Hello,

We fit out machine-tending and packing cells for small factories. We need a six-axis collaborative robot arm that can work beside people without a fence, and we expect to sell 500 a year.

It must carry 16 kg at a reach of 954 mm, measured from the shoulder axis to the last wrist axis. The load's centre may lie up to 50 mm in front of the tool face. The arm should return to a point within 0.05 mm. The three axes nearest the base need 100°/s and the wrist axes 180°/s. The elbow should bend 140° each way and the other axes turn 300° each way, so that programs seldom have to unwind.

The arm stands upright on our pedestals, which are 220 mm across. They have four M8 threads on a 170 mm circle, and two 8 mm pins on the same circle, midway between threads. Two people lift the arm on, so 40 kg is the limit. Our tools fit ISO 9409-1-50-4-M6 and plug into a 12-pin M12 socket that gives 24 V at 2 A. Our cabinet supplies 48 V at up to 30 A, about 500 W in typical use, with a CAN bus and two stop lines.

Expect dust and splashes (IP54). Nothing on the arm may catch a sleeve or a workpiece. If the power fails, the arm must hold its load, and a technician must still be able to move it by hand. Operators will also teach it by leading the tool end.

It will be built by a machine-building shop with four fitters. No single tool may cost more than 20,000 euros, and one fitter must be able to build and test a joint at a bench. We are aiming for a works cost of 9,000 euros without the cabinet.

Regards

**Design reasoning**

**What each axis has to hold**

The worst case is the arm stretched out level. The last wrist axis lies 116 mm from the first one, the length of one small joint and its stub. The tool face is 103 mm further on at a right angle, and the load's centre another 50 mm. Seen from the first wrist axis, the load is therefore √(116² + 153²) = 192 mm away.

A reach of 954 mm less 116 leaves 838 mm for the two links. With equal links of 419 mm, the elbow would have to hold about 129 Nm. With 480 and 358 mm it is 157 N × 0.550 m = 86 Nm for the load, plus 29 Nm for 8.4 kg of arm at a mean 0.35 m: 115 Nm. I take the unequal links.

The shoulder holds 157 N × 1.030 m = 162 Nm, plus 93 Nm for 14.6 kg of arm at a mean 0.65 m: 255 Nm. The first wrist axis needs about 34 Nm. The arm's own masses are estimates until pieces are weighed.

**Motors in the joints or in the base**

I could keep the wrist motors back at the shoulder and drive through belts. But a wrist motor weighs only 0.27 kg, so moving all three would relieve the shoulder by 3 × 0.27 × 9.81 × 0.88 = 7 Nm, under 3%. For that I'd have belts to tension and an arm that can only be tested whole. So each joint is a complete drive, which one fitter can finish and test at the bench.

Backlash decides the gear. One arc minute in a planetary gear is 0.3 mm at 1.03 m, six times the allowed error. I buy strain wave gears with a crossed roller bearing built in. The motors are frameless, on hollow shafts.

Three sizes cover six axes. Rated torque is motor × ratio × 0.74, or the gear's limit if that is lower:

- Base and shoulder: size 32, 121:1, 280 Nm rated and 430 Nm peak, against 255 Nm.
- Elbow: size 25, 101:1, 134 and 200 Nm, against 115 Nm.
- Wrists: size 17, 101:1, 48 and 70 Nm, against 34 Nm.

One size down fails at both places: the elbow's drive peaks at 200 Nm where the shoulder needs 255, and the wrist's at 70 where the elbow needs 115. The base axis carries no weight in turning, but its bearing takes at least the same tilting moment, so it shares the shoulder's drive and housing.

**Links that pass each other**

The upper arm runs 186 mm beside the base axis and the forearm 58 mm beside it. That would leave 128 − 58.5 − 44 = 25.5 mm between the tubes if they lay parallel, and the elbow stops 20° short of that. A cast elbow piece makes the step. The last two wrist joints stand back out at 174 mm, so near the ends of the elbow's range the wrist must turn aside to clear the upper arm.

Housings and links are sand cast in A356 and then machined. Milling the upper arm from solid would start with a 28 kg block. A die with slides for such hollow shapes would break the tool limit. The upper arm is one casting with the elbow drive's barrel, and the forearm with the first wrist drive's, which saves two joints. General walls are 4 mm, 4.25 in the upper arm. The shoulder's peak of 430 Nm puts only 10.5 MPa into the Ø117 tube, so casting and stiffness set the wall, not strength.

The base and tool flange are turned from 6061, because most of their surfaces are fits. The end caps are moulded in PC-ABS with 1° of draft, in three sizes for six joints. Gaskets and bands are compression moulded.

**Joining finished joints**

Axial screws between joints would have to be reached through a closed drive, and an outside flange would stand out and catch sleeves. Instead each output is a spigot in a socket, held by countersunk radial screws. Their countersinks lie 0.15 mm off the threads, so tightening pulls the faces together. At the shoulder, 430 Nm ÷ 67.5 mm ÷ 16 screws is 400 N on each M4. A rubber band covers the screws, and where the seam moves its lip wipes the neighbouring housing. An O-ring seals the spigot's end face.

**Holding with the power off**

A disc brake on each motor would draw several times the 3 W of a small solenoid for as long as the arm runs. I use a spring-driven 5 mm pin that drops between six teeth on the motor shaft. The shoulder can sink 60° ÷ 121 = 0.5° before a tooth arrives, about 9 mm at the load.

A dead stop would hurt the gear, so the toothed ring sits in a slipping clutch. With 280 N, friction of 0.35, two faces and a 23.3 mm mean radius it slips at 4.6 Nm. The load puts 255 ÷ 121 = 2.1 Nm on that shaft.

One stop line feeds only the brake coils, the other the gate drivers and logic. Opening either drops every pin.

**Wires through six turning joints**

Slip rings for 30 A would cost too much in every joint. The wires run through a central tube with an 18, 15 or 13 mm bore, gripped at both ends. In the large joints, one full turn over about 144 mm, 3.6 mm off centre, takes up only 2 mm of length, which the slack covers. Power wires are 3.3 mm² as far as the elbow, 1.3 mm² behind a 20 A fuse for the wrists, and 0.8 mm² for the tool board. Each drive board sits under its joint's cap, where it can be changed without parting the arm.

**Assembly and service**

The fitter builds gear, motor, brake and encoders into a cartridge, slides it into the housing from the output side, and adds output flange, tube and board. The tested joints are coupled from the base outward, feeding the leads on. Caps go on last, after the leads are plugged in and earthed.

**Against the brief**

- 16 kg at 954 mm, load 50 mm ahead: not shown. The shoulder, the tightest axis, needs 255 of 280 Nm, but on estimated masses. The arm's own share, filler included, must be weighed and stay under 280 − 162 = 118 Nm.
- Return within 0.05 mm: to be tested. One step of the 20-bit output encoder is 6 µm at the load.
- Speed: set at 120, 150 and 210°/s, which needs up to 3,535 rpm from the wrist motors. To be tested under load at 48 V.
- Range: met at the elbow, 160° each way against 140° with the wrist turned aside near the ends, and at the base and wrist axes, 360° against 300° with the tool turned clear of the forearm. Missed at the shoulder: its drive turns 360°, but on a pedestal the elbow meets the column near straight down. The controller stops it at 155° each way from upright, where the elbow clears the column by 203 − 63 − 110 = 30 mm, and at 100° while the upper arm is turned to within 60° of the arm cable's plug. Would that do? Only counted turns protect the wires, as there are no hard stops, so the count must be tried through power cuts.
- Foot: met, Ø200 on a 220 mm pedestal. The arm cable's plug will stand out above it.
- Mass: met, an estimated 32.5 kg against 40, before filler and guards.
- Pedestal and tool patterns: met, with four Ø9 holes and two 8 mm pin holes on 170 mm, and four M6 and a 6 mm pin hole on 50 mm.
- Tool socket, 24 V at 2 A: to be tested. Its overload switch relies on firmware to open within 2 ms.
- 48 V, 500 W typical: to be tested on a real cycle. The CAN pair and both stop lines are wired to the base's socket.
- IP54: to be tested with dust and splashed water. Pressure through a port in the tool flange only finds leaks.
- Nothing to catch: missed. No cable runs along the outside, but a sleeve or a finger could enter between the folded links. With the elbow at 160°, the forearm's band, 94 mm from the elbow's axis, passes the upper arm at √(128² + 32²) − 58.5 − 49.5 = 24 mm, and at 200 mm the gap is 43 mm. A filler on the upper arm must close it. I have to work out a shape that suits links crossing at 20° to either side, and is soft enough not to crush a finger on the way there. The last drive's cap can also pass the forearm at 174 − 58 − 44 − 65 = 7 mm, and I have to work out a wrist offset or limit that keeps fingers safe. The arm cable's and the tool's plugs also stand out once fitted, and smooth guards must cover both. I have to work out which way the cables leave them, and how to keep the guard at the base within 200 mm of the base axis, as the shoulder's limits assume. If the arm's cable runs down the column, it must stand out less than 30 mm from it, because at 155° the elbow can pass right under the plug.
- Holding without power: met with new linings. The tightest clutch, the elbow's, slips at 2.2 Nm against 115 ÷ 101 = 1.1 Nm. After 1.2 mm of wear the spring has 52% of its force and the elbow's clutch has no reserve, so slip torque belongs in the service plan. At every start the controller presses each motor against its dropped pin, harder than the heaviest load would with the arm stretched out, and refuses to run if the clutch slips.
- Moving by hand without power: missed for freeing a trapped person, as a joint's cap must come off to reach the pin's knob. That suits recovery, where the effort through the gears is to be tested. Each cap needs a sealed plug that opens without tools, over a grip that fingers can pull. At the elbow and wrists there is no room for a longer knob: it ends 3 to 5 mm under the cap, and rises 3 mm whenever the brake opens. I have to work out another grip. A helper must bear the arm meanwhile.
- Leading by hand, and working without a fence: to be tested. There is a lit button at the tool end. Motor current alone would be a single sign of contact, so the controller also reads each gear's twist from the joint's two encoders, and either sign stops the arm.
- Bench-built joints: met, as each drive is complete, board included, before it is coupled.
- 500 a year with four fitters: not shown. Each would build 125 arms, or 750 joints, a year, so a first joint must be timed.
- Tool limit: not costed. Sand patterns and only three cap moulds serve it. Both need quotes.
- 9,000 euros: not costed. Three drive sizes, shared housings and sand castings serve it. The parts list must be priced.

**What comes next**

The model that follows doesn't have the brake pins' new grip, the plugs in the caps, the filler, the guards or the safe gap between last drive and forearm yet. All three steps hold up its release.

1. Work out the grip, the filler and the wrist's offset or limit, redraw caps, brake pins and upper arm to suit, and add the guards.
2. Program and try the shoulder's limits, the start-up check and the contact sensing.
3. Hear from you about the shoulder.

design.py (build123d, millimetres) builds the pieces and their assembly, and ends with product, the parts list, where each made piece names the folder of its shop programs. Its other words: bodies: what moves as one, the first standing still; joins: how the copies of a body hold; joints: a tree, each at 0 in the pose drawn; stops: copies that meet at the end of a range; couples: gears, screws, belts and cables; cables: drawn only; order: each copy with the way it comes from, and how far; show: about six seconds of the product at work; stands: false if it is held, hung or bolted down; mounted: what a wall, door or bench holds; carries: the load of its use; yearly: how many are made in a year; spec: the ratings, loads, sizes and flows of such a product; drives: what moves each axis; tools: tool points with their payload. Part 1 of 3:

FILE: design.py
"""Six-axis collaborative robot arm: 16 kg payload, 954 mm reach."""

from dataclasses import dataclass
from functools import cache, partial
from math import atan2, cos, degrees, radians, sin, sqrt, tan

from build123d import *


# ---------------------------------------------------------------- axes and pose
SHOULDER_HEIGHT = 185
UPPER_ARM = 480
FOREARM = 358
WRIST_OFFSET = 174
TOOL_OFFSET = 103
UPPER_ARM_LEAN = 38.5  # from upright, toward +x
FOREARM_LEAN = -43.5
SHOULDER_RANGE = 155  # each way from upright, clear of the pedestal; the controller stops it at 100 near the arm cable's plug
ELBOW_RANGE = 160  # near either end the wrist must be turned aside to clear upper arm and shoulder; the controller sees to that
PAYLOAD = 16

# ---------------------------------------------------------------- fasteners and fits
PITCH = {2: 0.4, 2.5: 0.45, 3: 0.5, 4: 0.7, 5: 0.8, 6: 1.0}
CLEARANCE_HOLE = {2: 2.4, 2.5: 2.9, 3: 3.4, 4: 4.5, 5: 5.5, 6: 6.6, 8: 9}
HEAD = {2: (3.8, 1.5), 2.5: (4.5, 2), 3: (5.5, 2.5), 4: (7, 3), 5: (8.5, 4), 6: (10, 5)}  # ISO 4762: head, key
SUNK_HEAD, SUNK_RIM = {2.5: (4.7, 2), 4: (7.5, 3.2)}, 0.2  # DIN 965: head, socket
LEAD_IN = 0.5
EDGE = 0.3
SLIP, CLOSE, COUPLING_PLAY = 0.03, 0.005, 0.06  # off the radius of a pilot, of one that centres the gear or an encoder, and of a spigot in a casting
SEAL_GRIP, GROMMET_GRIP, BAND_GRIP = 0.1, 0.3, 0.4  # on the radius of rubber that is pushed in or stretched on
BEARING_FIT = 0.005  # on the radius of a journal, k5
GLUE_LINE = 0.03
REAMING, REAMER_ROOM = 0.2, 0.6
WALL = 4  # of the castings


@dataclass(frozen=True)
class Coupling:
    """A spigot in a socket, clocked by a pin and drawn home by countersunk radial screws under a band. Radii; z = 0 where the band ends, the socket lies below."""

    skin: float
    gap: float
    rim: float  # the band's seat on a link
    lip: float
    socket: float
    passage: float
    floor: float
    screw: float
    screw_length: float
    screws: int
    pin: float
    pin_circle: float
    cord: float
    rebate: float  # for the O-ring

    @property
    def seat(self):
        return self.lip - SUNK_RIM

    @property
    def head(self):
        return SUNK_HEAD[self.screw][0]


LIP_END, SOCKET_RING, PIN_LENGTH, SINK_RUN_OUT = 2, 7, 8, 1
SCREW_DRAW, HEAD_LIFT = 0.15, 0.12  # the countersinks lie nearer the socket's floor than the threads, so the cones pull the faces together
BAND_FOOT, BAND_FOOT_DEPTH = 2.5, 2  # the unbroken groove that a band stands and seals in
RUNNING_GAP, WIPER, WIPER_WALL, WIPER_PRESS = 0.4, 2.4, 1, 0.6  # a seam band's lip wipes the housing's mouth
LARGE_COUPLING = Coupling(76.5, 8, 74.5, 71, 67.5, 55.5, -13, 4, 12, 16, 4, 61.5, 1.5, 2.2)
ELBOW_COUPLING = Coupling(63, 8, 58.5, 55, 51.5, 42, -13, 4, 12, 16, 3, 46.5, 1.5, 2.2)
FOREARM_COUPLING = Coupling(49.5, 8, 47.5, 44, 40.5, 31, -13, 4, 12, 12, 4, 35, 1.5, 2.2)
SMALL_COUPLING = Coupling(44, 5, 42.8, 40, 37.5, 30.5, -8.5, 2.5, 8, 16, 2.5, 33.6, 1, 1.6)


@dataclass(frozen=True)
class Cap:
    seam: float  # above the middle of the T, on the axis
    seam_slant: float
    top: float
    top_slant: float
    dome: float
    edge: float
    wall: float
    screw_circle: float
    screws: int
    screw: float
    notch: float
    seats: tuple  # under the screws, above the middle of the T, from the stub's side to the far side
    pillars: tuple  # their lengths down to the casting's bosses
    bead: float  # half the width of the gasket's bead


@dataclass(frozen=True)
class Gear:
    """Hat-type strain wave gear with its crossed roller bearing. Radii and widths."""

    size: int
    ratio: int
    outer: float
    race: float
    ring: float
    cam: float
    pilot: float
    ring_width: float
    race_width: float
    flange_width: float
    cam_width: float
    roller: float
    fixed_circle: float
    fixed_screw: float
    fixed_length: float
    output_circle: float
    output_screw: float
    output_length: float
    grams: tuple  # rigid ring, flexible gear, wave generator, inner ring, outer ring


@dataclass(frozen=True)
class Motor:
    """Frameless 48 V motor. Radii and lengths."""

    stator: float
    bore: float
    stack: float
    winding: float
    torque: float
    peak: float
    amps: int  # rms, at the peak torque
    grams: tuple  # stator, rotor


@dataclass(frozen=True)
class Size:
    """One size of joint. z = 0 at the housing's mouth, +z toward the cap, +x toward the stub or link."""

    name: str
    barrel: float
    middle: float  # from the mouth to the axis of the stub
    blend: tuple  # in the crotch by the mouth, in the crotch by the cap, on the flank
    coupling: Coupling
    cap: Cap
    gear: Gear
    motor: Motor
    carrier: float  # from here on
    carrier_flange: float
    carrier_pin: tuple  # diameter, and distance from the axis
    plate_pin: float
    shoulder_width: float
    web: float
    tube: tuple  # bore, journal, outside as drawn by the tube mill
    shaft_bore: float
    front_bearing: tuple  # number, bore, outside, width
    rear_bearing: tuple
    tube_bearing: tuple
    shaft_seal: float
    tube_seal: float  # width
    cam_screw: float
    clutch: int  # N, the spring's force
    island: tuple  # inner radius and width of the raised face that cools the transistors
    plugs: tuple  # power toward the link, power toward the cable tube, motor
    tube_plug: float  # from the axis
    wire: float  # of the motor
    rated: float  # N m: motor x ratio x 0.74, or the gear's limit if that is lower
    peak: float
    speed: float

    @property
    def gear_end(self):
        return self.gear.ring_width + self.gear.race_width + self.gear.flange_width

    @property
    def shoulder(self):
        return self.gear_end + self.carrier_flange

    @property
    def stack_start(self):
        return self.shoulder + 1 + self.motor.winding

    @property
    def carrier_end(self):
        return self.stack_start + self.motor.stack + self.motor.winding + 2

    @property
    def pillar_circle(self):
        return (self.carrier + self.motor.stator) / 2

    @property
    def journal(self):
        return self.front_bearing[1] / 2

    @property
    def tail(self):
        return self.rear_bearing[1] / 2

    @property
    def shaft_start(self):
        return CAM_START + self.gear.cam_width - CAM_PILOT

    @property
    def cam_circle(self):
        return (self.journal + self.shaft_bore) / 2

    @property
    def rear_seat(self):
        return self.carrier_end + REAR_PLATE - self.rear_bearing[3]

    @property
    def hub(self):
        return self.tail + 3.5

    @property
    def pin_circle(self):
        return self.tail + 15

    @property
    def board(self):
        return self.carrier + 1

    @property
    def tight(self):
        return self.cap.screw_circle - BOSS < self.carrier + CORED

    @property
    def plate_top(self):
        return self.carrier_end + PLATE_START + PLATE


LARGE = Size(
    "Large", barrel=76.5, middle=86, blend=(9, 4, 30), coupling=LARGE_COUPLING,
    cap=Cap(61.5, 15, 92, 7, 6, 10, 2.5, 68, 6, 3, 9, (84, 77, 70), (10, 20, 30), 2.5),
    gear=Gear(32, 121, 71, 58, 55, 40, 59, 15, 23.4, 3.6, 12, 3.5, 66, 5, 45, 50, 5, 30, (480, 250, 340, 900, 970)),
    motor=Motor(52, 31.5, 34, 8, 3.5, 5, 24, (950, 300)),
    carrier=60, carrier_flange=8, carrier_pin=(3, 64), plate_pin=3, shoulder_width=12, web=8, tube=(9, 10, 11), shaft_bore=12.5,
    front_bearing=(6808, 40, 52, 7), rear_bearing=(6807, 35, 47, 7), tube_bearing=(6704, 20, 27, 4),
    shaft_seal=25, tube_seal=4, cam_screw=3, clutch=280, island=(41, 31), plugs=("XT60PW", "XT60PW", "MR30PW"), tube_plug=19, wire=2.2,
    rated=280, peak=430, speed=120)
MEDIUM = Size(
    "Medium", barrel=58.5, middle=60, blend=(6, 6, 26), coupling=ELBOW_COUPLING,
    cap=Cap(44.5, 20, 76, 4, 3, 9, 2.5, 51, 4, 3, 8, (68, 63), (15, 35), 2.5),
    gear=Gear(25, 101, 55, 44.5, 42.5, 30.5, 45, 12, 18.7, 3.3, 9, 2.5, 51, 4, 35, 38.5, 4, 25, (210, 120, 160, 390, 430)),
    motor=Motor(40, 24, 26, 6, 1.8, 2.7, 15, (480, 150)),
    carrier=46.5, carrier_flange=6, carrier_pin=(4, 50.7), plate_pin=3, shoulder_width=10, web=7, tube=(7.5, 8.5, 9), shaft_bore=9.5,
    front_bearing=(6806, 30, 42, 7), rear_bearing=(6805, 25, 37, 7), tube_bearing=(6703, 17, 23, 4),
    shaft_seal=20, tube_seal=3, cam_screw=2.5, clutch=170, island=(28, 31), plugs=("XT60PW", "XT30PW", "MR30PW"), tube_plug=13, wire=2,
    rated=134, peak=200, speed=150)
SMALL = Size(
    "Small", barrel=44, middle=56, blend=(8, 4, 20), coupling=SMALL_COUPLING,
    cap=Cap(28.5, 25, 63, 5, 2, 10, 2, 37.5, 4, 2.5, 6, (56, 52), (20, 40), 2),
    gear=Gear(17, 101, 40, 31.8, 30, 21, 32.5, 7.5, 16, 3, 7, 2, 37, 3, 30, 27, 3, 20, (75, 55, 60, 180, 200)),
    motor=Motor(27.5, 19, 20, 4.5, 0.65, 0.95, 8, (205, 65)),
    carrier=33.5, carrier_flange=4.5, carrier_pin=(3, 36.7), plate_pin=2.5, shoulder_width=8, web=6, tube=(6.5, 7.5, 8), shaft_bore=8.5,
    front_bearing=(6805, 25, 37, 7), rear_bearing=(6804, 20, 32, 7), tube_bearing=(6702, 15, 21, 4),
    shaft_seal=16.5, tube_seal=3, cam_screw=2, clutch=80, island=(22, 19), plugs=("XT30PW", "XT30PW", "Micro-Fit 3"), tube_plug=11.3, wire=1.6,
    rated=48, peak=70, speed=210)

# ---------------------------------------------------------------- the links
LARGE_STUB, SMALL_STUB = 92, 55  # from the barrel's axis to the band
UPPER_BAND, UPPER_FLARE = 25, 68
FOREARM_BAND, FOREARM_COLLAR, FOREARM_FLARE = 24, 8, 26
ELBOW_REACH, ELBOW_FULLNESS = 77.5, 0.55
ELBOW_BAND_END = 60.5
ARM_PLANE = LARGE_STUB + LARGE_COUPLING.gap + LARGE.middle
FOREARM_PLANE = WRIST_OFFSET - SMALL_STUB - SMALL_COUPLING.gap - SMALL.middle
ELBOW_DROP = ARM_PLANE - MEDIUM.middle - FOREARM_PLANE
UPPER_ROOT = UPPER_ARM - LARGE_STUB - LARGE_COUPLING.gap
FOREARM_ROOT = FOREARM - ELBOW_REACH - FOREARM_COUPLING.gap
CORED, CAST_ROUND = 2, 2.5  # what a cored bore leaves for the cutter; inside corners
GASKET, GASKET_WEB, GASKET_SQUEEZE, BEAD_HEIGHT = 2.4, 3.5, 0.6, 1.6
CAP_DRAFT, CAP_ROUND, CAP_SCREW_LENGTH = 1, 0.7, 8
BOSS, BOSS_HEIGHT, BOSS_STOCK, BOSS_REACH, BOSS_ROOM = 4.5, 7, 1.5, 14, 0.8  # cast under the cap's screws
SPOT_RUN_OUT = 2  # a pillar's seat runs out over the boss's free sides

# ---------------------------------------------------------------- base and tool flange
BASE_HEIGHT = SHOULDER_HEIGHT - LARGE.middle
FOOT, FOOT_HEIGHT, FOOT_ROUND, FLARE_HEIGHT, FLARE_ROUND = 100, 27.5, 14, 45.5, 36
BOLT_CIRCLE, BOLT_RECESS, BOLT_SEAT = 85, 16.5, 18
BASE_BORE, BASE_PIN, BASE_PIN_DEPTH = 68, 8, 10
COVER, COVER_RECESS, COVER_SHEET, COVER_CIRCLE, COVER_SCREWS, COVER_CORD = 78, 5, 3, 73.5, 8, 1.5
EARTH_CIRCLE, EARTH_ANGLES = 62, (125, 55)  # the socket's earth and the arm's
INLET_HEIGHT, INLET_FACE, INLET_SPOT, INLET_THREAD = 60, 75, 28, 20  # M20 x 1.5
TOOL_FACE = SMALL.middle - TOOL_OFFSET
TOOL_SPIGOT, TOOL_SPIGOT_HEIGHT, TOOL_RECESS, TOOL_RECESS_DEPTH = 31.5, 6, 15.75, 6  # ISO 9409-1-50-4-M6
TOOL_CIRCLE, TOOL_THREAD_DEPTH, TOOL_PIN, TOOL_PIN_DEPTH = 25, 8, 6, 7  # ISO 9409-1-50-4-M6
TOOL_FLOOR, TOOL_SPACER = -32, 3
TOOL_BOARD, TOOL_BOARD_WIDTH, TOOL_BOARD_HOLES = 29.5, 42, (43, 18)
BUTTON_Z, BUTTON_SEAT, LIGHT_RING, BUTTON_HEAD, BUTTON_THREAD = -25, 39.5, 19, 13, 10
OUTLET_Z, OUTLET_SEAT, OUTLET_THREAD = -23, 39.5, 16  # M12 socket in M16 x 1.5
VENT_ANGLE = 135

# ---------------------------------------------------------------- inside every joint
GEAR_SCREWS, OUTPUT_SCREWS, CAM_SCREWS, BRAKE_TEETH = 12, 16, 6, 6
CAM_START, CAM_PILOT, CAM_WEB, CAM_SCREW_LENGTH = 1, 1.5, 2.5, 8
PILOT, SEAL_WIDTH, SEAL_WALL, WAVE_WASHER = 1.5, 4, 2, 0.8
CARRIER_GROOVE_ROOM, HUB_CORD, HUB_GROOVE, HUB_SEAL_Z = 0.5, 1, 1.3, 13  # O-ring grooves that shut the grease in
TIE_SCREW, TIE_LENGTH, TIE_THREAD, TIE_ANGLES = 2.5, 16, 10, (90, 270)  # they keep gear and motor together outside the housing
CARRIER_PIN_ANGLE, PLATE_PIN_ANGLE, PLATE_PIN, PLATE_PIN_DEPTH = 180, 0, 10, 4.5
REAR_PLATE, REAR_FLANGE, REAR_LIP, PINCH = 3, 1.5, 1.5, 0.15  # the rear bearing stands so much proud of its seat, more than its width may be under size
CLAMP, CLAMP_CIRCLE, CLAMP_RIM, CLAMP_ANGLES = 1.5, 4.5, 7.5, (90, 210, 330)  # beyond the rear bearing
HUB_NOSE, HUB_FLANGE, HUB_SHAFT, HUB_NECK, HUB_LENGTH, HUB_FLAT, HUB_FLAT_ANGLES = 0.8, 14.4, 15.5, 16.5, 19.5, 1, (90, 270)
LINING, STAR, PRELOAD_RING, CLUTCH_SPRING, CLUTCH_SPRING_FREE, CLIP = 0.8, 1.2, 2, 3, 5.5, 1
CLUTCH_RIM, RING_PLAY, CLIP_GROOVE, CLIP_DEPTH, CLIP_GAP = 4.5, 0.15, 1.1, 0.7, 2
TOOTH_TIP, TOOTH_WIDTH, TOOTH_FLANK = 1.5, 4, 3  # the hollow flanks nest the brake pin
SET_SCREW_Z, SET_SCREW_ANGLES, FLAT_DEPTH, FLAT_LENGTH = 3.3, (30, 150), 0.5, 4
PLATE_START, PLATE, PLATE_SCREW, PLATE_THREAD, PLATE_ANGLES, WINDOW = 25, 5, 35, 6, (75, 195, 315), 16
BOARD_PILLAR, BOARD, BOARD_FLAT, GAP_PAD = 9, 1.6, 2.5, 2.5  # the link's plugs pass the flat
PILLAR_ANGLES, PILLAR_STUD = (60, 180, 300), 6
SOLENOID_ANGLE, SOLENOID_THREAD, MOTOR_READER_ANGLE, OUTPUT_READER_ANGLE, TUBE_PLUG_ANGLE = 265, 12, 155, 205, 240
READER, READER_HOLES, READER_SCREW, READER_SHIFT = (13, 14, 3), 9, 12, 2.5  # the screws: apart, and beyond the shaft's tail
LEAD_ANGLE, LEAD_SLOT, LEAD_SLOT_DEPTH, LEAD_WAY = 112, 10, 7, 14
CODE_HUB, CODE_SCREW_Z, CODE_SCREW_ANGLE, CODE_FLAT = 3, 2, 165, 0.3
TUBE_STOP, TUBE_END, TUBE_JOURNAL = 1, 6, 22
GROMMET, GROMMET_DISH = 4, 1.5
POWER_WIRE = {"XT60PW": 2.8, "XT30PW": 1.8, "Micro-Fit 2": 1.6}  # 3.3, 1.3 and 0.8 mm2, ETFE
BUS_WIRE, EARTH_WIRE = 2.2, 2.2

DOWN = (Align.CENTER, Align.CENTER, Align.MAX)
UP = (Align.CENTER, Align.CENTER, Align.MIN)


# ================================================================ features
def section(points):
    """Half a section in the XZ plane. A corner is (r, z), (r, z, chamfer) or (r, z, "R", radius)."""
    with BuildSketch(Plane.XZ) as sketch:
        with BuildLine():
            Polyline([p[:2] for p in points], close=True)
        make_face()
        for r, z, *edge in points:
            if edge:
                corner = sketch.vertices().sort_by_distance((r, z, 0))[0]
                fillet(corner, edge[1]) if edge[0] == "R" else chamfer(corner, edge[0])
    return sketch.sketch


def ring_section(inner, outer, low, high, edge=0):
    return section([(r, z, edge) if edge and r else (r, z) for r, z in ((inner, low), (outer, low), (outer, high), (inner, high))])


def ring(inner, outer, low, high):
    with BuildPart() as part:
        revolve(ring_section(inner, outer, low, high))
    return part.part


def hole(diameter, depth):
    Cylinder(diameter / 2, depth, align=DOWN, mode=Mode.SUBTRACT)


def drill_depth(thread, depth):
    return depth + 3 * PITCH[thread]


def tapped(thread, depth):
    hole(thread, depth)
    hole(thread - PITCH[thread], drill_depth(thread, depth))


def reamed_hole(diameter, depth):
    hole(diameter, depth)
    hole(round(diameter, 1) - REAMING, depth + REAMER_ROOM)


def spaced(count, half=False):
    return [360 / count * (k + half / 2) for k in range(count)]


def around(radius, z, angles, down=False):
    """Places on a circle that look up, or down."""
    return [Rot(Z=a) * Pos(radius, 0, z) * Rot(X=180 * down) for a in angles]


def radial(radius, z, angles):
    """Places on a cylinder that look outward."""
    return [Rot(Z=a) * Pos(radius, 0, z) * Rot(Y=90) for a in angles]


def countersunk(thread, depth):
    head = SUNK_HEAD[thread][0]
    hole(CLEARANCE_HOLE[thread], depth)
    with Locations((0, 0, SINK_RUN_OUT)):
        Cone(thread / 2, head / 2 + SINK_RUN_OUT, (head - thread) / 2 + SINK_RUN_OUT, align=DOWN, mode=Mode.SUBTRACT)


def coupling_screws(c, radius, drop=0):
    return radial(radius, -c.gap / 2 - drop, spaced(c.screws, half=True))


def coupling_heads(c):
    return coupling_screws(c, c.seat + HEAD_LIFT)


def spigot_thread(c):
    return c.screw_length - (c.lip - c.socket) + 0.9


def seal_middle(c):
    return c.floor + 0.4 * c.cord


def spigot_outline(c):
    """From the spigot's face to its outside. The O-ring in the rebate passes the screw holes untouched, and is squeezed against the socket's floor."""
    step, high = c.socket - c.rebate, c.floor + 0.8 * c.cord
    return [(step, c.floor), (step, high), (c.socket - COUPLING_PLAY, high, LEAD_IN)]


def socket_outline(c):
    """From the band's shoulder over the lip into the socket."""
    return [(c.lip, -c.gap), (c.lip, LIP_END, EDGE), (c.socket, LIP_END, LEAD_IN), (c.socket, c.floor), (c.passage, c.floor, EDGE)]


def socket_holes(c, at=Location()):
    add(at * ring(c.lip, c.lip + BAND_FOOT, -c.gap - BAND_FOOT_DEPTH, -c.gap), mode=Mode.SUBTRACT)
    with Locations([at * p for p in coupling_screws(c, c.seat, SCREW_DRAW)]):
        countersunk(c.screw, c.seat + 1 - c.socket)
    with Locations(at * Pos(c.pin_circle, 0, c.floor)):
        reamed_hole(c.pin + 0.03, PIN_LENGTH / 2 + 0.3)


def spigot_holes(c, at=Location()):
    with Locations([at * p for p in coupling_screws(c, c.socket)]):
        tapped(c.screw, spigot_thread(c))
    with Locations(at * Pos(c.pin_circle, 0, c.floor) * Rot(X=180)):
        reamed_hole(c.pin - 0.02, PIN_LENGTH / 2)


def socket_cut(c):
    """What the cutter takes from the end of a casting to leave a socket."""
    back = c.floor - SOCKET_RING - 1
    with BuildPart() as cut:
        revolve(section([(0, 10), (c.skin + 3, 10), (c.skin + 3, -c.gap), *socket_outline(c), (c.passage, back), (0, back)]))
    return cut.part


def mouth_cut(s):
    """What the cutter takes from a barrel: the room for the gear, the shoulder and the carrier's seat."""
    room, back = s.gear.outer + 0.5, s.shoulder + s.shoulder_width + 1
    with BuildPart() as cut:
        revolve(section([(0, -20), (s.barrel + 12, -20), (s.barrel + 12, 0), (room, 0), (room, s.shoulder), (s.carrier, s.shoulder, LEAD_IN), (s.carrier, back), (0, back)]))
    return cut.part


def seam_plane(s, lift=0):
    slant = radians(s.cap.seam_slant)
    return Plane((0, 0, s.middle + s.cap.seam + lift), (cos(slant), 0, sin(slant)), (-sin(slant), 0, cos(slant)))


def end_of(s, reach, inward=False):
    """A coupling on the axis of the stub or link."""
    return Plane((reach, 0, s.middle), (0, 0, 1), (-1 if inward else 1, 0, 0)).location


def tee(s, branch, wall=0, low=-12, high=None):
    """The barrel and a branch of the same diameter, blended. branch: a solid about the X axis."""
    r, flank = s.barrel - wall, s.blend[2]
    crotch = {-1: s.blend[0] + wall, 1: s.blend[1] + wall}
    slope = {way: (r + crotch[way] - flank) / r for way in crotch}
    far = 2 * r

    def prism(points):
        return Solid.extrude(Face(Wire.make_polygon([(x, -far, z) for x, z in points])), (0, 2 * far, 0))

    def skin(solid, cutter):
        planes = [Plane(f) for f in cutter.faces()]
        return [f for f in solid.cut(cutter).faces() if f.geom_type != GeomType.PLANE or all(abs(p.to_local_coords(f.center()).Z) > 1e-4 or abs(p.z_dir.dot(f.normal_at())) < 0.999 for p in planes)]

    barrel = Solid.make_cylinder(r, (high or 2.5 * s.middle) - low, Plane((0, 0, low - s.middle), (-1, 0, 0), (0, 0, 1)))
    faces = skin(barrel, prism([(0, flank), (far, flank + slope[1] * far), (far, -flank - slope[-1] * far), (0, -flank)]))
    faces += skin(branch, prism([(flank, 0), (flank + slope[1] * far, far), (-far, far), (-far, -far), (flank + slope[-1] * far, -far)]))
    weights = [[a * b for b in (1, sqrt(0.5), 1)] for a in (1, sqrt(0.5), 1)]
    for side in (-1, 1):
        arcs = []
        for way in (-1, 1):
            rows = [(w, side * y, flank + slope[way] * w) for w, y in ((r, 0), (r, r), (0, r))]
            net = [[(w, y, way * end), (w, y, way * w), (end, y, way * w)] for w, y, end in rows]
            faces.append(Face.make_bezier_surface(net, weights))
            arcs.append(Edge.make_bezier(*net[2], weights=weights[0]))
        faces.append(Face(Wire([*arcs, Edge.make_line((0, side * r, -flank), (0, side * r, flank))])))
    return Pos(0, 0, s.middle) * Solid(Shell(faces)).fix()


def branch(outline):
    """A solid about the X axis. outline: from the barrel's axis outward, (x, r) points, or a list of two points and their tangents for a spline."""
    with BuildPart() as part:
        with BuildSketch(Plane.XZ):
            with BuildLine():
                last = (0, 0)
                for step in outline:
                    points = list(step) if isinstance(step, list) else [step]
                    if points[0] != last:
                        Line(last, points[0])
                    if len(points) > 1:
                        Spline(points[:2], tangents=points[2:])
                    last = points[:2][-1]
                Polyline(last, (last[0], 0), (0, 0))
            make_face()
        revolve(axis=Axis.X)
    return part.part.solid()


def barrel_rings(s, thickness=WALL):
    """What the core leaves in a barrel: stock round the gear, and the shoulder ring with a fillet to the far wall."""
    pad, wall, front, back = s.gear.outer + 0.5 - CORED, s.barrel - thickness + 0.15, s.shoulder - CORED, s.shoulder + s.shoulder_width
    rim = max(wall + 1.5, s.gear.outer + 2.5)
    with BuildPart() as rings:
        revolve(section([(pad, -8), (s.barrel + 12, -8), (s.barrel + 12, s.shoulder), (pad - 3, s.shoulder), (pad - 3, front + 0.15), (pad, front + 0.15, "R", 2)]))
        with Locations(Pos(0, 0, s.middle) * Rot(Y=90)):
            Cylinder(wall + 0.55, 2 * s.barrel, align=UP, mode=Mode.SUBTRACT)
        revolve(section([(s.carrier - CORED, front, "R", 1), (rim, front), (rim, back), (s.carrier - CORED, back, "R", 1)]))
        revolve(Rot(Z=95) * section([(wall - 3, back - 1), (wall + 1, back - 1), (wall + 1, back + 3), (wall, back + 3), (wall, back - 0.15, "R", 2), (wall - 3, back - 0.15)]), revolution_arc=170)
    return rings.part


def socket_ring(c, outer, top):
    """What the core leaves behind a socket."""
    bore, back = c.passage - CORED, c.floor - SOCKET_RING
    with BuildPart() as part:
        revolve(section([(bore, back, "R", 1), (outer, back), (outer, top), (c.socket - CORED, top), (c.socket - CORED, c.floor + CORED, "R", CAST_ROUND), (bore, c.floor + CORED, "R", 1)]))
    return part.part


def cap_angles(s):
    return spaced(s.cap.screws, half=True)


def cap_pillars(s):
    """(angle, top, length) of each pillar under a cap."""
    seats, lengths = (row + row[::-1] for row in (s.cap.seats, s.cap.pillars))
    return [(a, s.middle + seat, length) for a, seat, length in zip(cap_angles(s), seats, lengths)]


def pillar_feet(s, length=None):
    return [Rot(Z=a) * Pos(s.cap.screw_circle, 0, top - n) for a, top, n in cap_pillars(s) if length in (n, None)]


def spot_face(s):
    return 2 * (s.cap.screw + 1 + SPOT_RUN_OUT)


def spot_faces(s):
    return [foot * Pos(-SPOT_RUN_OUT, 0, 0) for foot in pillar_feet(s)]


def carrier_pin_place(s, z, down=False):
    return around(s.carrier_pin[1], z, [CARRIER_PIN_ANGLE], down)


def cap_bosses(s):
    """What the core leaves under the cap's pillars. Each boss fans out to the wall, so that the core lifts out of its box."""
    with BuildPart() as bosses:
        for angle, foot in zip(cap_angles(s), pillar_feet(s)):
            first, last = sorted((angle, 90 if angle < 180 else 270))
            with BuildSketch(Plane(foot.position - Vector(0, 0, BOSS_HEIGHT))) as fan:
                Polygon((0, 0), *[tuple(p.position)[:2] for p in around(BOSS_REACH, 0, (first - 5, last + 5))], align=None)
                offset(amount=BOSS)
            extrude(fan.sketch, BOSS_HEIGHT + BOSS_STOCK)
        fillet(bosses.faces().filter_by(Plane.XY).edges(), 1)
    return bosses.part


def machine_barrel(s):
    add(mouth_cut(s), mode=Mode.SUBTRACT)
    split(bisect_by=seam_plane(s), keep=Keep.BOTTOM)
    if s.tight:
        with Locations((0, 0, s.middle)):  # the drive passes the bosses, however the core lay
            Cylinder(s.carrier + BOSS_ROOM, 2 * s.middle, align=UP, mode=Mode.SUBTRACT)
    with Locations(spot_faces(s)):
        Cylinder(spot_face(s) / 2, 20, align=UP, mode=Mode.SUBTRACT)
    with Locations(pillar_feet(s)):
        hole(s.cap.screw, BOSS_HEIGHT + 0.5)
    with Locations(around(s.gear.fixed_circle, s.shoulder, spaced(GEAR_SCREWS, half=True), down=True)):
        hole(s.gear.fixed_screw, s.shoulder_width + 0.5)
    with Locations(carrier_pin_place(s, s.shoulder, down=True)):
        hole(s.carrier_pin[0] + 0.03, s.shoulder_width + 0.5)


# ================================================================ castings
def stub_of(s):
    return LARGE_STUB if s is LARGE else SMALL_STUB


def housing_skin(s, stock=0):
    return tee(s, branch([(0, s.barrel), (stub_of(s) + s.coupling.gap + LIP_END + 1 + stock, s.barrel)]))


def housing_room(s, core_print=5):
    c, at = s.coupling, end_of(s, stub_of(s) + s.coupling.gap)
    end = stub_of(s) + c.gap + LIP_END + core_print
    with BuildPart() as room:
        add(tee(s, branch([(0, s.barrel - WALL), (end, s.barrel - WALL)]), WALL, low=-15 - core_print, high=2.5 * s.middle + core_print))
        add(at * socket_ring(c, s.barrel - WALL / 4, LIP_END + core_print + 1), mode=Mode.SUBTRACT)
        back = (at * Pos(0, 0, c.floor - SOCKET_RING)).position
        fillet(room.faces().filter_by(Plane.YZ).sort_by(lambda f: abs(f.center().X - back.X))[0].outer_wire().edges(), 2)
        add(barrel_rings(s), mode=Mode.SUBTRACT)
        add(cap_bosses(s), mode=Mode.SUBTRACT)
        fillet(room.edges(Select.NEW), 2)
    return room.part


@cache
def make_housing(s):
    at = end_of(s, stub_of(s) + s.coupling.gap)
    with BuildPart() as housing:
        add(housing_skin(s))
        add(housing_room(s), mode=Mode.SUBTRACT)
        machine_barrel(s)
        add(at * socket_cut(s.coupling), mode=Mode.SUBTRACT)
        socket_holes(s.coupling, at)
    return housing.part


@dataclass(frozen=True)
class Link:
    """A tube cast in one with the barrel of the next joint; its root is a spigot."""

    size: Size
    coupling: Coupling
    root: float
    band: float
    collar: float
    flare: float
    flare_end: tuple
    wall: float

    @property
    def band_end(self):
        return self.root + self.coupling.gap - self.band

    @property
    def at(self):
        return end_of(self.size, self.root, inward=True)


UPPER_LINK = Link(MEDIUM, LARGE_COUPLING, UPPER_ROOT, UPPER_BAND, 3, UPPER_FLARE - 3, (1, 0.55), 4.25)
FORE_LINK = Link(SMALL, FOREARM_COUPLING, FOREARM_ROOT, FOREARM_BAND, FOREARM_COLLAR, FOREARM_FLARE, (1, 0.12), WALL)
COLLAR_START = LIP_END + 0.5


def link_outline(link, wall=0):
    end, tube, skin = link.band_end - link.collar, link.size.barrel - wall, link.coupling.skin - wall
    return [(0, tube), [(end - link.flare + wall / 4, tube), (end + wall / 4, skin), (1, 0), link.flare_end]]


def link_skin(link, stock=0):
    c, collar = link.coupling, link.root - COLLAR_START + CORED
    return tee(link.size, branch([*link_outline(link), (collar, c.skin), [(collar + 0.5, c.socket + CORED + CAST_ROUND), (collar + 0.5 + CAST_ROUND, c.socket + CORED), (0.1, -1), (1, 0)], (link.root - c.floor + CORED + stock, c.socket + CORED)]))


def link_room(link, core_print=5):
    s, c = link.size, link.coupling
    bore = c.socket - spigot_thread(c) - 5
    outline = [*link_outline(link, link.wall + 0.5)[1:], [(link.band_end, c.skin - link.wall - 0.5), (link.root - COLLAR_START, bore), (1, 0), (1, 0)], (link.root - c.floor + core_print, bore)]
    outline[0][0] = (outline[0][0][0], s.barrel - link.wall)
    with BuildPart() as room:
        add(tee(s, branch([(0, s.barrel - link.wall), *outline]), link.wall, low=-15 - core_print, high=2.5 * s.middle + core_print))
        add(barrel_rings(s, link.wall), mode=Mode.SUBTRACT)
        add(cap_bosses(s), mode=Mode.SUBTRACT)
        fillet([e for e in room.edges(Select.NEW) if s is SMALL or e.center().X < 0], 2)  # the elbow's two bosses in the crotch's blend are rounded by hand in the core box
    return room.part


def root_outline(link):
    c = link.coupling
    return [*spigot_outline(c), (c.socket - COUPLING_PLAY, COLLAR_START), (c.rim, COLLAR_START, EDGE), (c.rim, link.band - c.gap)]


def make_link(link):
    c = link.coupling
    with BuildPart() as arm:
        add(link_skin(link))
        add(link_room(link), mode=Mode.SUBTRACT)
        machine_barrel(link.size)
        with BuildPart(mode=Mode.PRIVATE) as root_cut:
            revolve(section([(0, c.floor), *root_outline(link), (c.skin + 3, link.band - c.gap), (c.skin + 3, c.floor - 10), (0, c.floor - 10)]))
        add(link.at * root_cut.part, mode=Mode.SUBTRACT)
        spigot_holes(c, link.at)
    return arm.part


@cache
def make_upper_arm():
    return make_link(UPPER_LINK)


@cache
def make_forearm():
    return make_link(FORE_LINK)


ELBOW_END = Plane((ELBOW_REACH + FOREARM_COUPLING.gap, 0, -ELBOW_DROP), (0, 0, -1), (1, 0, 0)).location


def elbow_bend(wall=0):
    """Ellipses fanned round the crotch, from the socket on the elbow joint to the socket for the forearm."""
    a, b = ELBOW_COUPLING, FOREARM_COUPLING

    def rail(x, z, t, weight):
        shares = ((1 - t) ** 2, 2 * t * (1 - t) * weight, t * t)
        points = (Vector(x, 0, -a.gap), Vector(x, 0, z), Vector(ELBOW_REACH, 0, z))
        return sum((p * share for p, share in zip(points, shares)), Vector()) / sum(shares)

    sections = []
    for t in (k / 8 for k in range(9)):
        inner, outer = rail(a.skin, -ELBOW_DROP + b.skin, t, 0.7), rail(-a.skin, -ELBOW_DROP - b.skin, t, ELBOW_FULLNESS)
        across = (inner - outer).normalized()
        half = b.skin + (a.skin - b.skin) * (1 - t) ** 1.5
        plane = Plane((inner + outer) / 2, across, across.cross(Vector(0, 1, 0)))
        sections.append(Wire(Edge.make_ellipse((inner - outer).length / 2 - wall, half - wall, plane)))
    return Solid.make_loft(sections)


def elbow_skin(stock=0):
    with BuildPart() as skin:
        add(elbow_bend())
        for c, at in ((ELBOW_COUPLING, Location()), (FOREARM_COUPLING, ELBOW_END)):
            top = LIP_END + 1 + stock
            revolve(at * section([(0, -c.gap), (c.skin - 0.3, -c.gap), (c.rim + 1.5, 4 - c.gap), (c.rim + 1.5, top), (0, top)]), at.z_axis)
    return skin.part


def elbow_room(core_print=5):
    ends = ((ELBOW_COUPLING, Location()), (FOREARM_COUPLING, ELBOW_END))
    with BuildPart() as room:
        add(elbow_bend(WALL))
        for c, at in ends:
            split(bisect_by=Plane(at * Pos(0, 0, c.floor - SOCKET_RING)), keep=Keep.BOTTOM)
        fillet([e for face in room.faces().filter_by(GeomType.PLANE) for e in face.edges()], 2)
        for c, at in ends:
            bore, top = c.passage - CORED, LIP_END + core_print
            revolve(at * section([(0, c.floor - SOCKET_RING - 2), (bore, c.floor - SOCKET_RING - 2), (bore, c.floor + CORED), (c.socket - CORED, c.floor + CORED, "R", CAST_ROUND), (c.socket - CORED, top), (0, top)]), at.z_axis)
    return room.part


@cache
def make_elbow_piece():
    with BuildPart() as elbow:
        add(elbow_skin())
        add(elbow_room(), mode=Mode.SUBTRACT)
        for c, at in ((ELBOW_COUPLING, Location()), (FOREARM_COUPLING, ELBOW_END)):
            with BuildPart(mode=Mode.PRIVATE) as cut:
                back = c.floor - SOCKET_RING - 1
                revolve(section([(0, 10), (c.skin + 0.5, 10), (c.skin + 0.5, -c.gap), *socket_outline(c), (c.passage, back), (0, back)]))
            add(at * cut.part, mode=Mode.SUBTRACT)
            socket_holes(c, at)
    return elbow.part


# ================================================================ base and tool flange
def base_outline():
    c = LARGE_COUPLING
    socket = [(r, z + BASE_HEIGHT, *edge) for r, z, *edge in [(c.skin, -c.gap, EDGE), *socket_outline(c), (c.passage, c.floor - SOCKET_RING), (BASE_BORE, c.floor - SOCKET_RING, "R", 2)]]
    groove, floor = BASE_BORE + COVER_CORD + 0.1, COVER_RECESS + 0.8 * COVER_CORD
    seal = [(BASE_BORE, floor), (groove, floor), (groove, COVER_RECESS)]
    return [(COVER, 0, EDGE), (FOOT, 0, LEAD_IN), (FOOT, FOOT_HEIGHT, "R", FOOT_ROUND), (c.skin, FLARE_HEIGHT, "R", FLARE_ROUND), *socket, *seal, (COVER, COVER_RECESS)]


@cache
def make_base():
    with BuildPart() as base:
        revolve(section(base_outline()))
        with Locations(around(BOLT_CIRCLE, BASE_HEIGHT, spaced(4, half=True))):  # for M8 bolts
            hole(BOLT_RECESS, BASE_HEIGHT - BOLT_SEAT)
            hole(CLEARANCE_HOLE[8], BASE_HEIGHT)
        with Locations(around(BOLT_CIRCLE, 0, spaced(2), down=True)):
            reamed_hole(BASE_PIN, BASE_PIN_DEPTH)
        with Locations(around(COVER_CIRCLE, COVER_RECESS, spaced(COVER_SCREWS), down=True)):
            tapped(3, 7)
        with Locations(radial(FOOT, INLET_HEIGHT, [90])):
            hole(INLET_SPOT, FOOT - INLET_FACE)
            hole(INLET_THREAD, FOOT - BASE_BORE + 3)
        with Locations(around(EARTH_CIRCLE, BASE_HEIGHT + LARGE_COUPLING.floor, EARTH_ANGLES)):
            hole(3, SOCKET_RING)
        socket_holes(LARGE_COUPLING, Pos(0, 0, BASE_HEIGHT))
    return base.part


@cache
def make_base_cover():
    with BuildPart() as cover:
        with BuildSketch():
            Circle(COVER - EDGE)
            with PolarLocations(COVER_CIRCLE, COVER_SCREWS):
                Circle(CLEARANCE_HOLE[3] / 2, mode=Mode.SUBTRACT)
        extrude(amount=COVER_SHEET)
    return cover.part


def tool_outline():
    c, front = SMALL_COUPLING, TOOL_FACE + TOOL_SPIGOT_HEIGHT
    return [(0, TOOL_FACE + TOOL_RECESS_DEPTH), (TOOL_RECESS, TOOL_FACE + TOOL_RECESS_DEPTH), (TOOL_RECESS, TOOL_FACE, LEAD_IN), (TOOL_SPIGOT - 0.01, TOOL_FACE, LEAD_IN),
            (TOOL_SPIGOT - 0.01, front), (c.skin, front, LEAD_IN), (c.skin, -c.gap), *socket_outline(c), (c.passage, TOOL_FLOOR), (0, TOOL_FLOOR)]


def tool_board_holes(z):
    return [Pos(x * TOOL_BOARD_HOLES[0] / 2, y * TOOL_BOARD_HOLES[1] / 2, z) for x in (-1, 1) for y in (1, -1)]


@cache
def make_tool_flange():
    c = SMALL_COUPLING
    with BuildPart() as flange:
        revolve(section(tool_outline()))
        with Locations(around(TOOL_CIRCLE, TOOL_FACE, spaced(4, half=True), down=True)):
            tapped(6, TOOL_THREAD_DEPTH)
        with Locations(around(TOOL_CIRCLE, TOOL_FACE, [0], down=True)):
            reamed_hole(TOOL_PIN, TOOL_PIN_DEPTH)
        with Locations(tool_board_holes(TOOL_FLOOR)):
            tapped(2.5, 6.5)
        for z, angle, seat, thread in ((BUTTON_Z, 90, BUTTON_SEAT, BUTTON_THREAD), (OUTLET_Z, 270, OUTLET_SEAT, OUTLET_THREAD)):
            with Locations(radial(c.skin, z, [angle])):
                hole(LIGHT_RING, c.skin - seat)
                hole(thread, c.skin - c.passage + 2)
        with Locations(radial(c.skin, BUTTON_Z, [VENT_ANGLE])):  # leak-test port
            hole(3, 6)
            hole(3 - PITCH[3], c.skin - c.passage + 1)
        socket_holes(c)
    return flange.part


LIGHT_RING_HEIGHT, BUTTON_HEAD_HEIGHT = 3.8, 2


def light_ring_outline():
    step, bore = LIGHT_RING_HEIGHT - BUTTON_HEAD_HEIGHT, BUTTON_THREAD / 2 + 0.15
    return [(bore, 0), (LIGHT_RING / 2 - 0.05, 0, EDGE), (LIGHT_RING / 2 - 0.05, LIGHT_RING_HEIGHT, EDGE), (BUTTON_HEAD / 2 + 0.1, LIGHT_RING_HEIGHT), (BUTTON_HEAD / 2 + 0.1, step), (bore, step)]


@cache
def make_light_ring():
    with BuildPart() as light:
        revolve(section(light_ring_outline()))
    return light.part


# ================================================================ caps, gaskets and bands
def cap_seats(s, lift=0):
    return [Rot(Z=a) * Pos(s.cap.screw_circle, 0, top + lift - s.middle) for a, top, _ in cap_pillars(s)]


def cap_body(s, wall=0):
    """A drafted drum under a leaning dome; z = 0 on the axis of the stub."""
    cap, slant = s.cap, radians(s.cap.top_slant)
    lowest = cap.seam - s.barrel * tan(radians(cap.seam_slant))
    dome, draft = round(s.barrel**2 / (2 * cap.dome)), tan(radians(CAP_DRAFT))
    low, high = lowest - 10, cap.top + 20
    with BuildPart() as body:
        with Locations((0, 0, low)):
            Cone(s.barrel - wall + 10 * draft, s.barrel - wall - (high - lowest) * draft, high - low, align=UP)
        with Locations((dome * sin(slant), 0, cap.top - dome * cos(slant))):
            Sphere(dome - wall, rotation=(90, 0, -90), mode=Mode.INTERSECT)
        fillet(body.faces().filter_by(GeomType.SPHERE)[0].edges(), cap.edge - wall)
    return body.part


def cap_parting(s):
    return seam_plane(s, GASKET - s.middle)


def cap_outside(s):
    with BuildPart() as outside:
        add(cap_body(s))
        with BuildPart(mode=Mode.PRIVATE) as notch:
            revolve(section([(0, 0), (s.cap.notch / 2, 0, "R", CAP_ROUND), (s.cap.notch / 2 + 0.7, 20), (0, 20)]))
        with Locations(cap_seats(s, s.cap.wall)):
            add(notch.part, mode=Mode.SUBTRACT)
            hole(CLEARANCE_HOLE[s.cap.screw], s.cap.wall)
    return outside.part


def cap_inside(s):
    boss = s.cap.notch / 2 + 0.6 * s.cap.wall
    with BuildPart() as inside:
        add(cap_body(s, s.cap.wall))
        with Locations(cap_seats(s)):
            Cone(boss, boss + 0.7, 20, align=UP, mode=Mode.SUBTRACT)
    return inside.part


@cache
def make_cap(s):
    with BuildPart() as cap:
        add(cap_outside(s))
        add(cap_inside(s), mode=Mode.SUBTRACT)
        split(bisect_by=cap_parting(s), keep=Keep.TOP)
    return cap.part


@cache
def make_gasket(s):
    """A flat web between housing and cap, with a bead that covers the seam; z = 0 in the middle of the web."""
    web, r, bead = (GASKET + GASKET_SQUEEZE) / 2, s.barrel, s.cap.bead
    with BuildPart() as level:
        with BuildSketch(Plane.XZ):
            with BuildLine():
                Polyline((r + 0.5, bead), (r, bead), (r, web), (r - GASKET_WEB, web), (r - GASKET_WEB, -web), (r, -web), (r, -bead), (r + 0.5, -bead))
                ThreePointArc((r + 0.5, -bead), (r + BEAD_HEIGHT, 0), (r + 0.5, bead))
            make_face()
        revolve()
    with BuildPart() as gasket:
        add(level.part.transform_geometry(Matrix([[1, 0, 0, 0], [0, 1, 0, 0], [tan(radians(s.cap.seam_slant)), 0, 1, 0]])))
    return gasket.part


def band_bore(c, width=None):
    """From a band's top down its inside. A link's band has a width, a moving seam's has a lip; both are drawn into what they press on."""
    bore, foot = c.lip - BAND_GRIP, EDGE - c.gap - BAND_FOOT_DEPTH
    if width:
        return [(c.rim - BAND_GRIP, width - c.gap), (c.rim - BAND_GRIP, LIP_END), (bore, LIP_END), (bore, foot)]
    return [(bore + WIPER - WIPER_WALL, WIPER_PRESS), (bore, -WIPER), (bore, foot)]


def band_outline(c, width=None):
    inside = band_bore(c, width)
    (bore, foot), groove = inside[-1], c.lip + BAND_FOOT
    top = [(c.skin, width - c.gap)] if width else [(ELBOW_BAND_END if c is ELBOW_COUPLING else c.skin, -RUNNING_GAP), (c.rim, -RUNNING_GAP), (c.rim, -WIPER), (bore + WIPER_WALL, -WIPER), (bore + WIPER, WIPER_PRESS)]
    return [*inside, (groove, foot), (groove, -c.gap), (c.skin, -c.gap), *top]


@cache
def make_band(c, width=None):
    with BuildPart() as band:
        revolve(section(band_outline(c, width)))
    return band.part


# ================================================================ the drive's own pieces
def face_seal(s):
    """Bore and cord of the O-ring between the rigid ring and the output flange."""
    return 2 * s.gear.cam + 3, s.coupling.cord


def output_flange_outline(s):
    c, gear = s.coupling, s.gear
    bore, cord = face_seal(s)
    seal, relief, dish = bore / 2 + cord + 0.1, -0.8 * cord, gear.output_circle + HEAD[gear.output_screw][0] / 2 + 0.75
    seat, stop = s.tube[2] + COUPLING_PLAY, TUBE_STOP - s.web
    return [(s.tube[0], -s.web, EDGE), (dish, -s.web), (dish, c.floor, EDGE), *spigot_outline(c), (c.socket - COUPLING_PLAY, LIP_END, EDGE),
            (gear.ring + SLIP, LIP_END, LEAD_IN), (gear.ring + SLIP, 0), (seal, 0), (seal, relief), (seat, relief, LEAD_IN), (seat, stop), (s.tube[0], stop)]


@cache
def make_output_flange(s):
    with BuildPart() as flange:
        revolve(section(output_flange_outline(s)))
        with Locations(around(s.gear.output_circle, 1, spaced(OUTPUT_SCREWS))):
            hole(CLEARANCE_HOLE[s.gear.output_screw], s.web + 2)
        spigot_holes(s.coupling)
    return flange.part


def tube_length(s):
    return s.web - TUBE_STOP + s.plate_top + TUBE_END


def cable_tube_outline(s):
    """Drawn tube. Only the end that carries seal, bearing and code ring is turned, hardened and ground."""
    bore, journal, outside = s.tube
    end = tube_length(s)
    return [(bore, 0), (outside, 0, EDGE), (outside, end - TUBE_JOURNAL), (journal + BEARING_FIT, end - TUBE_JOURNAL), (journal + BEARING_FIT, end, EDGE), (bore, end, EDGE)]


@cache
def make_cable_tube(s):
    with BuildPart() as tube:
        revolve(section(cable_tube_outline(s)))
        with Locations(around(s.tube[1] - CODE_FLAT + 1, tube_length(s), [CODE_SCREW_ANGLE])):  # flat for the code ring's screw
            Box(2, 12, TUBE_END - 0.5, align=DOWN, mode=Mode.SUBTRACT)
    return tube.part


def seal_seat(s):
    """Where the shaft seal stops, from the carrier's front face."""
    return s.carrier_flange - s.front_bearing[3] - WAVE_WASHER - SEAL_WALL

def motor_carrier_outline(s):
    floor, end, step = s.carrier_flange, s.carrier_end - s.gear_end, s.stack_start - s.gear_end
    bearing, stator, nose = s.front_bearing[2] / 2, s.motor.stator, seal_seat(s) - SEAL_WIDTH
    hub = min(bearing + 4, s.gear.cam - 0.8)
    return [(s.shaft_seal, nose, LEAD_IN), (hub, nose, EDGE), (hub, -PILOT), (s.gear.pilot - CLOSE, -PILOT, LEAD_IN), (s.gear.pilot - CLOSE, 0), (s.gear.outer - 0.2, 0, EDGE), (s.gear.outer - 0.2, floor, LEAD_IN),
            (s.carrier - COUPLING_PLAY, floor), (s.carrier - COUPLING_PLAY, end, LEAD_IN), (stator + GLUE_LINE, end, EDGE), (stator + GLUE_LINE, step), (stator - 1, step), (stator - 1, floor),
            (bearing, floor, EDGE), (bearing, seal_seat(s) + SEAL_WALL), (s.journal + 2.5, seal_seat(s) + SEAL_WALL), (s.journal + 2.5, seal_seat(s)), (s.shaft_seal, seal_seat(s))]


def carrier_groove(s):
    """Inner radius, outer radius and depth of the groove for the O-ring against the flexible gear's flange, inside the screws."""
    inner, cord = s.gear.pilot + EDGE, s.coupling.cord
    return inner, inner + cord + CARRIER_GROOVE_ROOM, 0.8 * cord


def tie_screws(s, z=0):
    return around(s.gear.fixed_circle, z + s.carrier_flange - SUNK_RIM - 0.4, TIE_ANGLES)


@cache
def make_motor_carrier(s):
    end, (inner, outer, depth) = s.carrier_end - s.gear_end, carrier_groove(s)
    with BuildPart() as carrier:
        revolve(section(motor_carrier_outline(s)))
        revolve(ring_section(inner, outer, 0, depth), mode=Mode.SUBTRACT)
        with Locations(around(s.gear.fixed_circle, 0, spaced(GEAR_SCREWS, half=True), down=True)):
            hole(CLEARANCE_HOLE[s.gear.fixed_screw], s.carrier_flange)
        with Locations(carrier_pin_place(s, 0, down=True)):
            hole(s.carrier_pin[0] - 0.02, s.carrier_flange)
        with Locations(tie_screws(s)):
            countersunk(TIE_SCREW, s.carrier_flange)
        with Locations(around(s.pillar_circle, end, PLATE_ANGLES)):
            tapped(3, PLATE_THREAD)
        with Locations(around(s.pillar_circle, end, [PLATE_PIN_ANGLE])):
            reamed_hole(s.plate_pin - 0.02, PLATE_PIN_DEPTH)
        with Locations(around(s.pillar_circle, end, [LEAD_ANGLE])):  # the motor's leads leave here
            Box(12, LEAD_SLOT, LEAD_SLOT_DEPTH, align=DOWN, mode=Mode.SUBTRACT)
    return carrier.part


def shaft_length(s):
    return s.carrier_end + REAR_PLATE + HUB_SHAFT - EDGE - s.shaft_start


def motor_shaft_outline(s):
    front, collar, rear = (z - s.shaft_start for z in (s.shoulder, s.stack_start, s.rear_seat))
    journal, tail, end = s.journal + BEARING_FIT, s.tail + BEARING_FIT, shaft_length(s)
    return [(s.shaft_bore, 0), (journal, 0, LEAD_IN), (journal, front), (s.journal + 2.5, front, EDGE), (s.journal + 2.5, collar, EDGE),
            (s.journal + 1 - GLUE_LINE, collar), (s.journal + 1 - GLUE_LINE, rear, EDGE), (tail, rear), (tail, end, LEAD_IN), (s.shaft_bore, end)]


def flat_middle(s):
    return s.carrier_end + REAR_PLATE + SET_SCREW_Z - s.shaft_start


CAM_THREAD = CAM_SCREW_LENGTH - CAM_WEB + 1


@cache
def make_motor_shaft(s):
    with BuildPart() as shaft:
        revolve(section(motor_shaft_outline(s)))
        with Locations(around(s.cam_circle, 0, spaced(CAM_SCREWS), down=True)):
            tapped(s.cam_screw, CAM_THREAD)
        with Locations(around(s.tail - FLAT_DEPTH + 1, flat_middle(s), SET_SCREW_ANGLES)):  # flats for the brake hub's set screws
            Box(2, 12, FLAT_LENGTH, mode=Mode.SUBTRACT)
    return shaft.part


def lead_floor(s):
    """The motor's leads lie in a flute of rear plate and encoder plate while the drive goes through the housing's shoulder."""
    return s.carrier - s.wire - 1


def lead_way(s):
    with Locations(around(lead_floor(s) + LEAD_WAY / 2, 0, [LEAD_ANGLE])):
        Cylinder(LEAD_WAY / 2, 4 * PLATE_START, mode=Mode.SUBTRACT)


def rear_plate_outline(s):
    """The rear bearing's outer ring is clamped against its lip, and takes the gear's thrust both ways."""
    bearing, seat, pilot, top = s.rear_bearing[2] / 2, s.rear_seat - s.carrier_end, s.motor.stator - CLOSE, REAR_PLATE - PINCH
    return [(bearing - REAR_LIP, seat - REAR_LIP), (bearing + 2.5, seat - REAR_LIP, EDGE), (bearing + 2.5, -PILOT), (pilot + GLUE_LINE, -PILOT, LEAD_IN), (pilot + GLUE_LINE, 0), (s.carrier - 0.2, 0),
            (s.carrier - 0.2, REAR_FLANGE), (pilot, REAR_FLANGE), (pilot, top, EDGE), (bearing, top, EDGE), (bearing, seat), (bearing - REAR_LIP, seat)]


def clamp_screws(s, z):
    return around(s.rear_bearing[2] / 2 + CLAMP_CIRCLE, z, CLAMP_ANGLES)


@cache
def make_rear_plate(s):
    with BuildPart() as plate:
        revolve(section(rear_plate_outline(s)))
        with Locations(around(s.pillar_circle, REAR_FLANGE, PLATE_ANGLES)):
            hole(CLEARANCE_HOLE[3], REAR_FLANGE)
        with Locations(around(s.pillar_circle, REAR_FLANGE, [PLATE_PIN_ANGLE])):
            hole(s.plate_pin + 0.1, REAR_FLANGE)
        with Locations(clamp_screws(s, REAR_PLATE)):
            hole(3, REAR_PLATE + PILOT)
        lead_way(s)
    return plate.part


@cache
def make_bearing_clamp(s):
    with BuildPart() as clamp:
        with BuildSketch():
            Circle(s.rear_bearing[2] / 2 + CLAMP_RIM)
            Circle(s.rear_bearing[2] / 2 - REAR_LIP, mode=Mode.SUBTRACT)
            with Locations(clamp_screws(s, 0)):
                Circle(CLEARANCE_HOLE[3] / 2, mode=Mode.SUBTRACT)
        extrude(amount=CLAMP)
    return clamp.part


def code_seat(s):
    return s.tail + 2.5


STAR_Z = HUB_FLANGE - LINING - STAR
PRELOAD_Z = STAR_Z - LINING - PRELOAD_RING
CLIP_Z = PRELOAD_Z - CLUTCH_SPRING - CLIP


def brake_hub_outline(s):
    """z = 0 where its nose holds the rear bearing's inner ring."""
    nose, rim, code, seal, bore = s.tail + 1.8, s.hub + CLUTCH_RIM, code_seat(s) - GLUE_LINE, s.tube[1] + 3, s.tail + BEARING_FIT + 0.015
    return [(bore, 0, EDGE), (nose, 0), (nose, HUB_NOSE), (s.hub, HUB_NOSE, LEAD_IN), (s.hub, HUB_FLANGE), (rim, HUB_FLANGE), (rim, HUB_NECK, EDGE), (code, HUB_NECK), (code, HUB_LENGTH, EDGE),
            (seal, HUB_LENGTH, EDGE), (seal, HUB_NECK), (s.tube[1] + 0.7, HUB_NECK), (s.tube[1] + 0.7, HUB_SHAFT), (bore, HUB_SHAFT)]


def hub_groove(s):
    """The floor of the groove for the O-ring on the shaft, which keeps grease from passing under the hub to the linings."""
    return s.tail + 0.8 * HUB_CORD


@cache
def make_brake_hub(s):
    with BuildPart() as hub:
        revolve(section(brake_hub_outline(s)))
        revolve(ring_section(s.hub - CLIP_DEPTH, s.hub, CLIP_Z, CLIP_Z + CLIP_GROOVE), mode=Mode.SUBTRACT)
        revolve(ring_section(s.tail, hub_groove(s), HUB_SEAL_Z - HUB_GROOVE / 2, HUB_SEAL_Z + HUB_GROOVE / 2), mode=Mode.SUBTRACT)
        with Locations(around(s.hub - HUB_FLAT + 1, STAR_Z, HUB_FLAT_ANGLES)):  # flats that drive the preload ring
            Box(2, s.hub, STAR_Z, align=DOWN, mode=Mode.SUBTRACT)
        with Locations(radial(s.hub, SET_SCREW_Z, SET_SCREW_ANGLES)):
            hole(3, 4)
    return hub.part


@cache
def make_preload_ring(s):
    with BuildPart() as preload:
        with BuildSketch() as bore:
            Circle(s.hub + RING_PLAY)
            Rectangle(3 * s.hub, 2 * (s.hub - HUB_FLAT + RING_PLAY), mode=Mode.INTERSECT)
        Cylinder(s.hub + CLUTCH_RIM, PRELOAD_RING, align=UP)
        extrude(bore.sketch, PRELOAD_RING, mode=Mode.SUBTRACT)
    return preload.part


@cache
def make_toothed_ring(s):
    """Nothing else is stopped dead by the pin: 0.3 J at full speed, a blow of 2.5 kN, which bends the pin to 300 MPa."""
    half = 180 / BRAKE_TEETH
    sweep = half - degrees((TOOTH_WIDTH / 2 + TOOTH_FLANK) / s.pin_circle)
    with BuildPart() as toothed:
        with BuildSketch():
            Circle(s.pin_circle + TOOTH_TIP)
            Circle(s.hub + RING_PLAY, mode=Mode.SUBTRACT)
            for angle in spaced(BRAKE_TEETH, half=True):
                with BuildLine(mode=Mode.PRIVATE) as gap:
                    CenterArc((0, 0), s.pin_circle, angle - sweep, 2 * sweep)
                SlotArc(gap.edge(), 2 * TOOTH_FLANK, mode=Mode.SUBTRACT)
        extrude(amount=STAR)
    return toothed.part


def reader_holes(s, angle, z):
    return [Rot(Z=angle) * Pos(s.tail + READER_SCREW, side * READER_HOLES / 2, z) for side in (-1, 1)]


PLATE_TOP = PLATE_START + PLATE
ISLAND_TOP = PLATE_TOP + BOARD_PILLAR - GAP_PAD


def encoder_plate_outline(s):
    """A cup on the rear plate's pilot; z = 0 at the carrier's end. Its skirt leads the brake's blows and the board's heat to the carrier."""
    outer, seat, floor = s.carrier - 0.2, (s.tube_bearing[2] + GLUE_LINE) / 2, PLATE_TOP - s.tube_bearing[3]
    lip = s.tube_bearing[2] / 2 - 1
    return [(s.motor.stator, REAR_FLANGE, EDGE), (outer, REAR_FLANGE, EDGE), (outer, ISLAND_TOP, LEAD_IN), (s.island[0], ISLAND_TOP), (s.island[0], PLATE_TOP),
            (seat, PLATE_TOP, EDGE), (seat, floor), (lip, floor), (lip, PLATE_START), (s.motor.stator, PLATE_START)]


@cache
def make_encoder_plate(s):
    with BuildPart() as plate:
        revolve(section(encoder_plate_outline(s)))
        with BuildSketch(Plane.XY.offset(PLATE_TOP)) as rim:  # all of the raised rim goes but the island
            Circle(s.board)
            Rectangle(s.board, s.island[1], rotation=LEAD_ANGLE, align=(Align.MIN, Align.CENTER), mode=Mode.SUBTRACT)
        extrude(rim.sketch, BOARD_PILLAR, mode=Mode.SUBTRACT)
        with Locations(around(s.pillar_circle, PLATE_START, (MOTOR_READER_ANGLE, SOLENOID_ANGLE))):
            Box(WINDOW, WINDOW, PLATE_START, align=DOWN, mode=Mode.SUBTRACT)
        lead_way(s)
        with Locations(around(s.pillar_circle, PLATE_TOP, PLATE_ANGLES)):
            hole(CLEARANCE_HOLE[3], PLATE_TOP)
        with Locations(around(s.pillar_circle, REAR_FLANGE, [PLATE_PIN_ANGLE], down=True)):
            reamed_hole(s.plate_pin + 0.02, PLATE_PIN_DEPTH)
        with Locations(around(s.pillar_circle, PLATE_TOP, PILLAR_ANGLES)):
            tapped(3, PILLAR_STUD + 1)
        with Locations(around(s.pin_circle, PLATE_TOP, [SOLENOID_ANGLE])):
            hole(SOLENOID_THREAD, PLATE)
        with Locations(reader_holes(s, MOTOR_READER_ANGLE, PLATE_TOP) + reader_holes(s, OUTPUT_READER_ANGLE, PLATE_TOP)):
            hole(2, PLATE)
    return plate.part


def socket_pin_holes(kind, place):
    """The pegs and thick pins of a power socket."""
    behind, sides, diameter = SOCKET_PINS.get(kind, (0, (), 0))
    for side in sides:
        x, y, _ = (place * Pos(-behind, side, 0)).position
        with Locations((x, y, BOARD)):
            hole(diameter, BOARD)
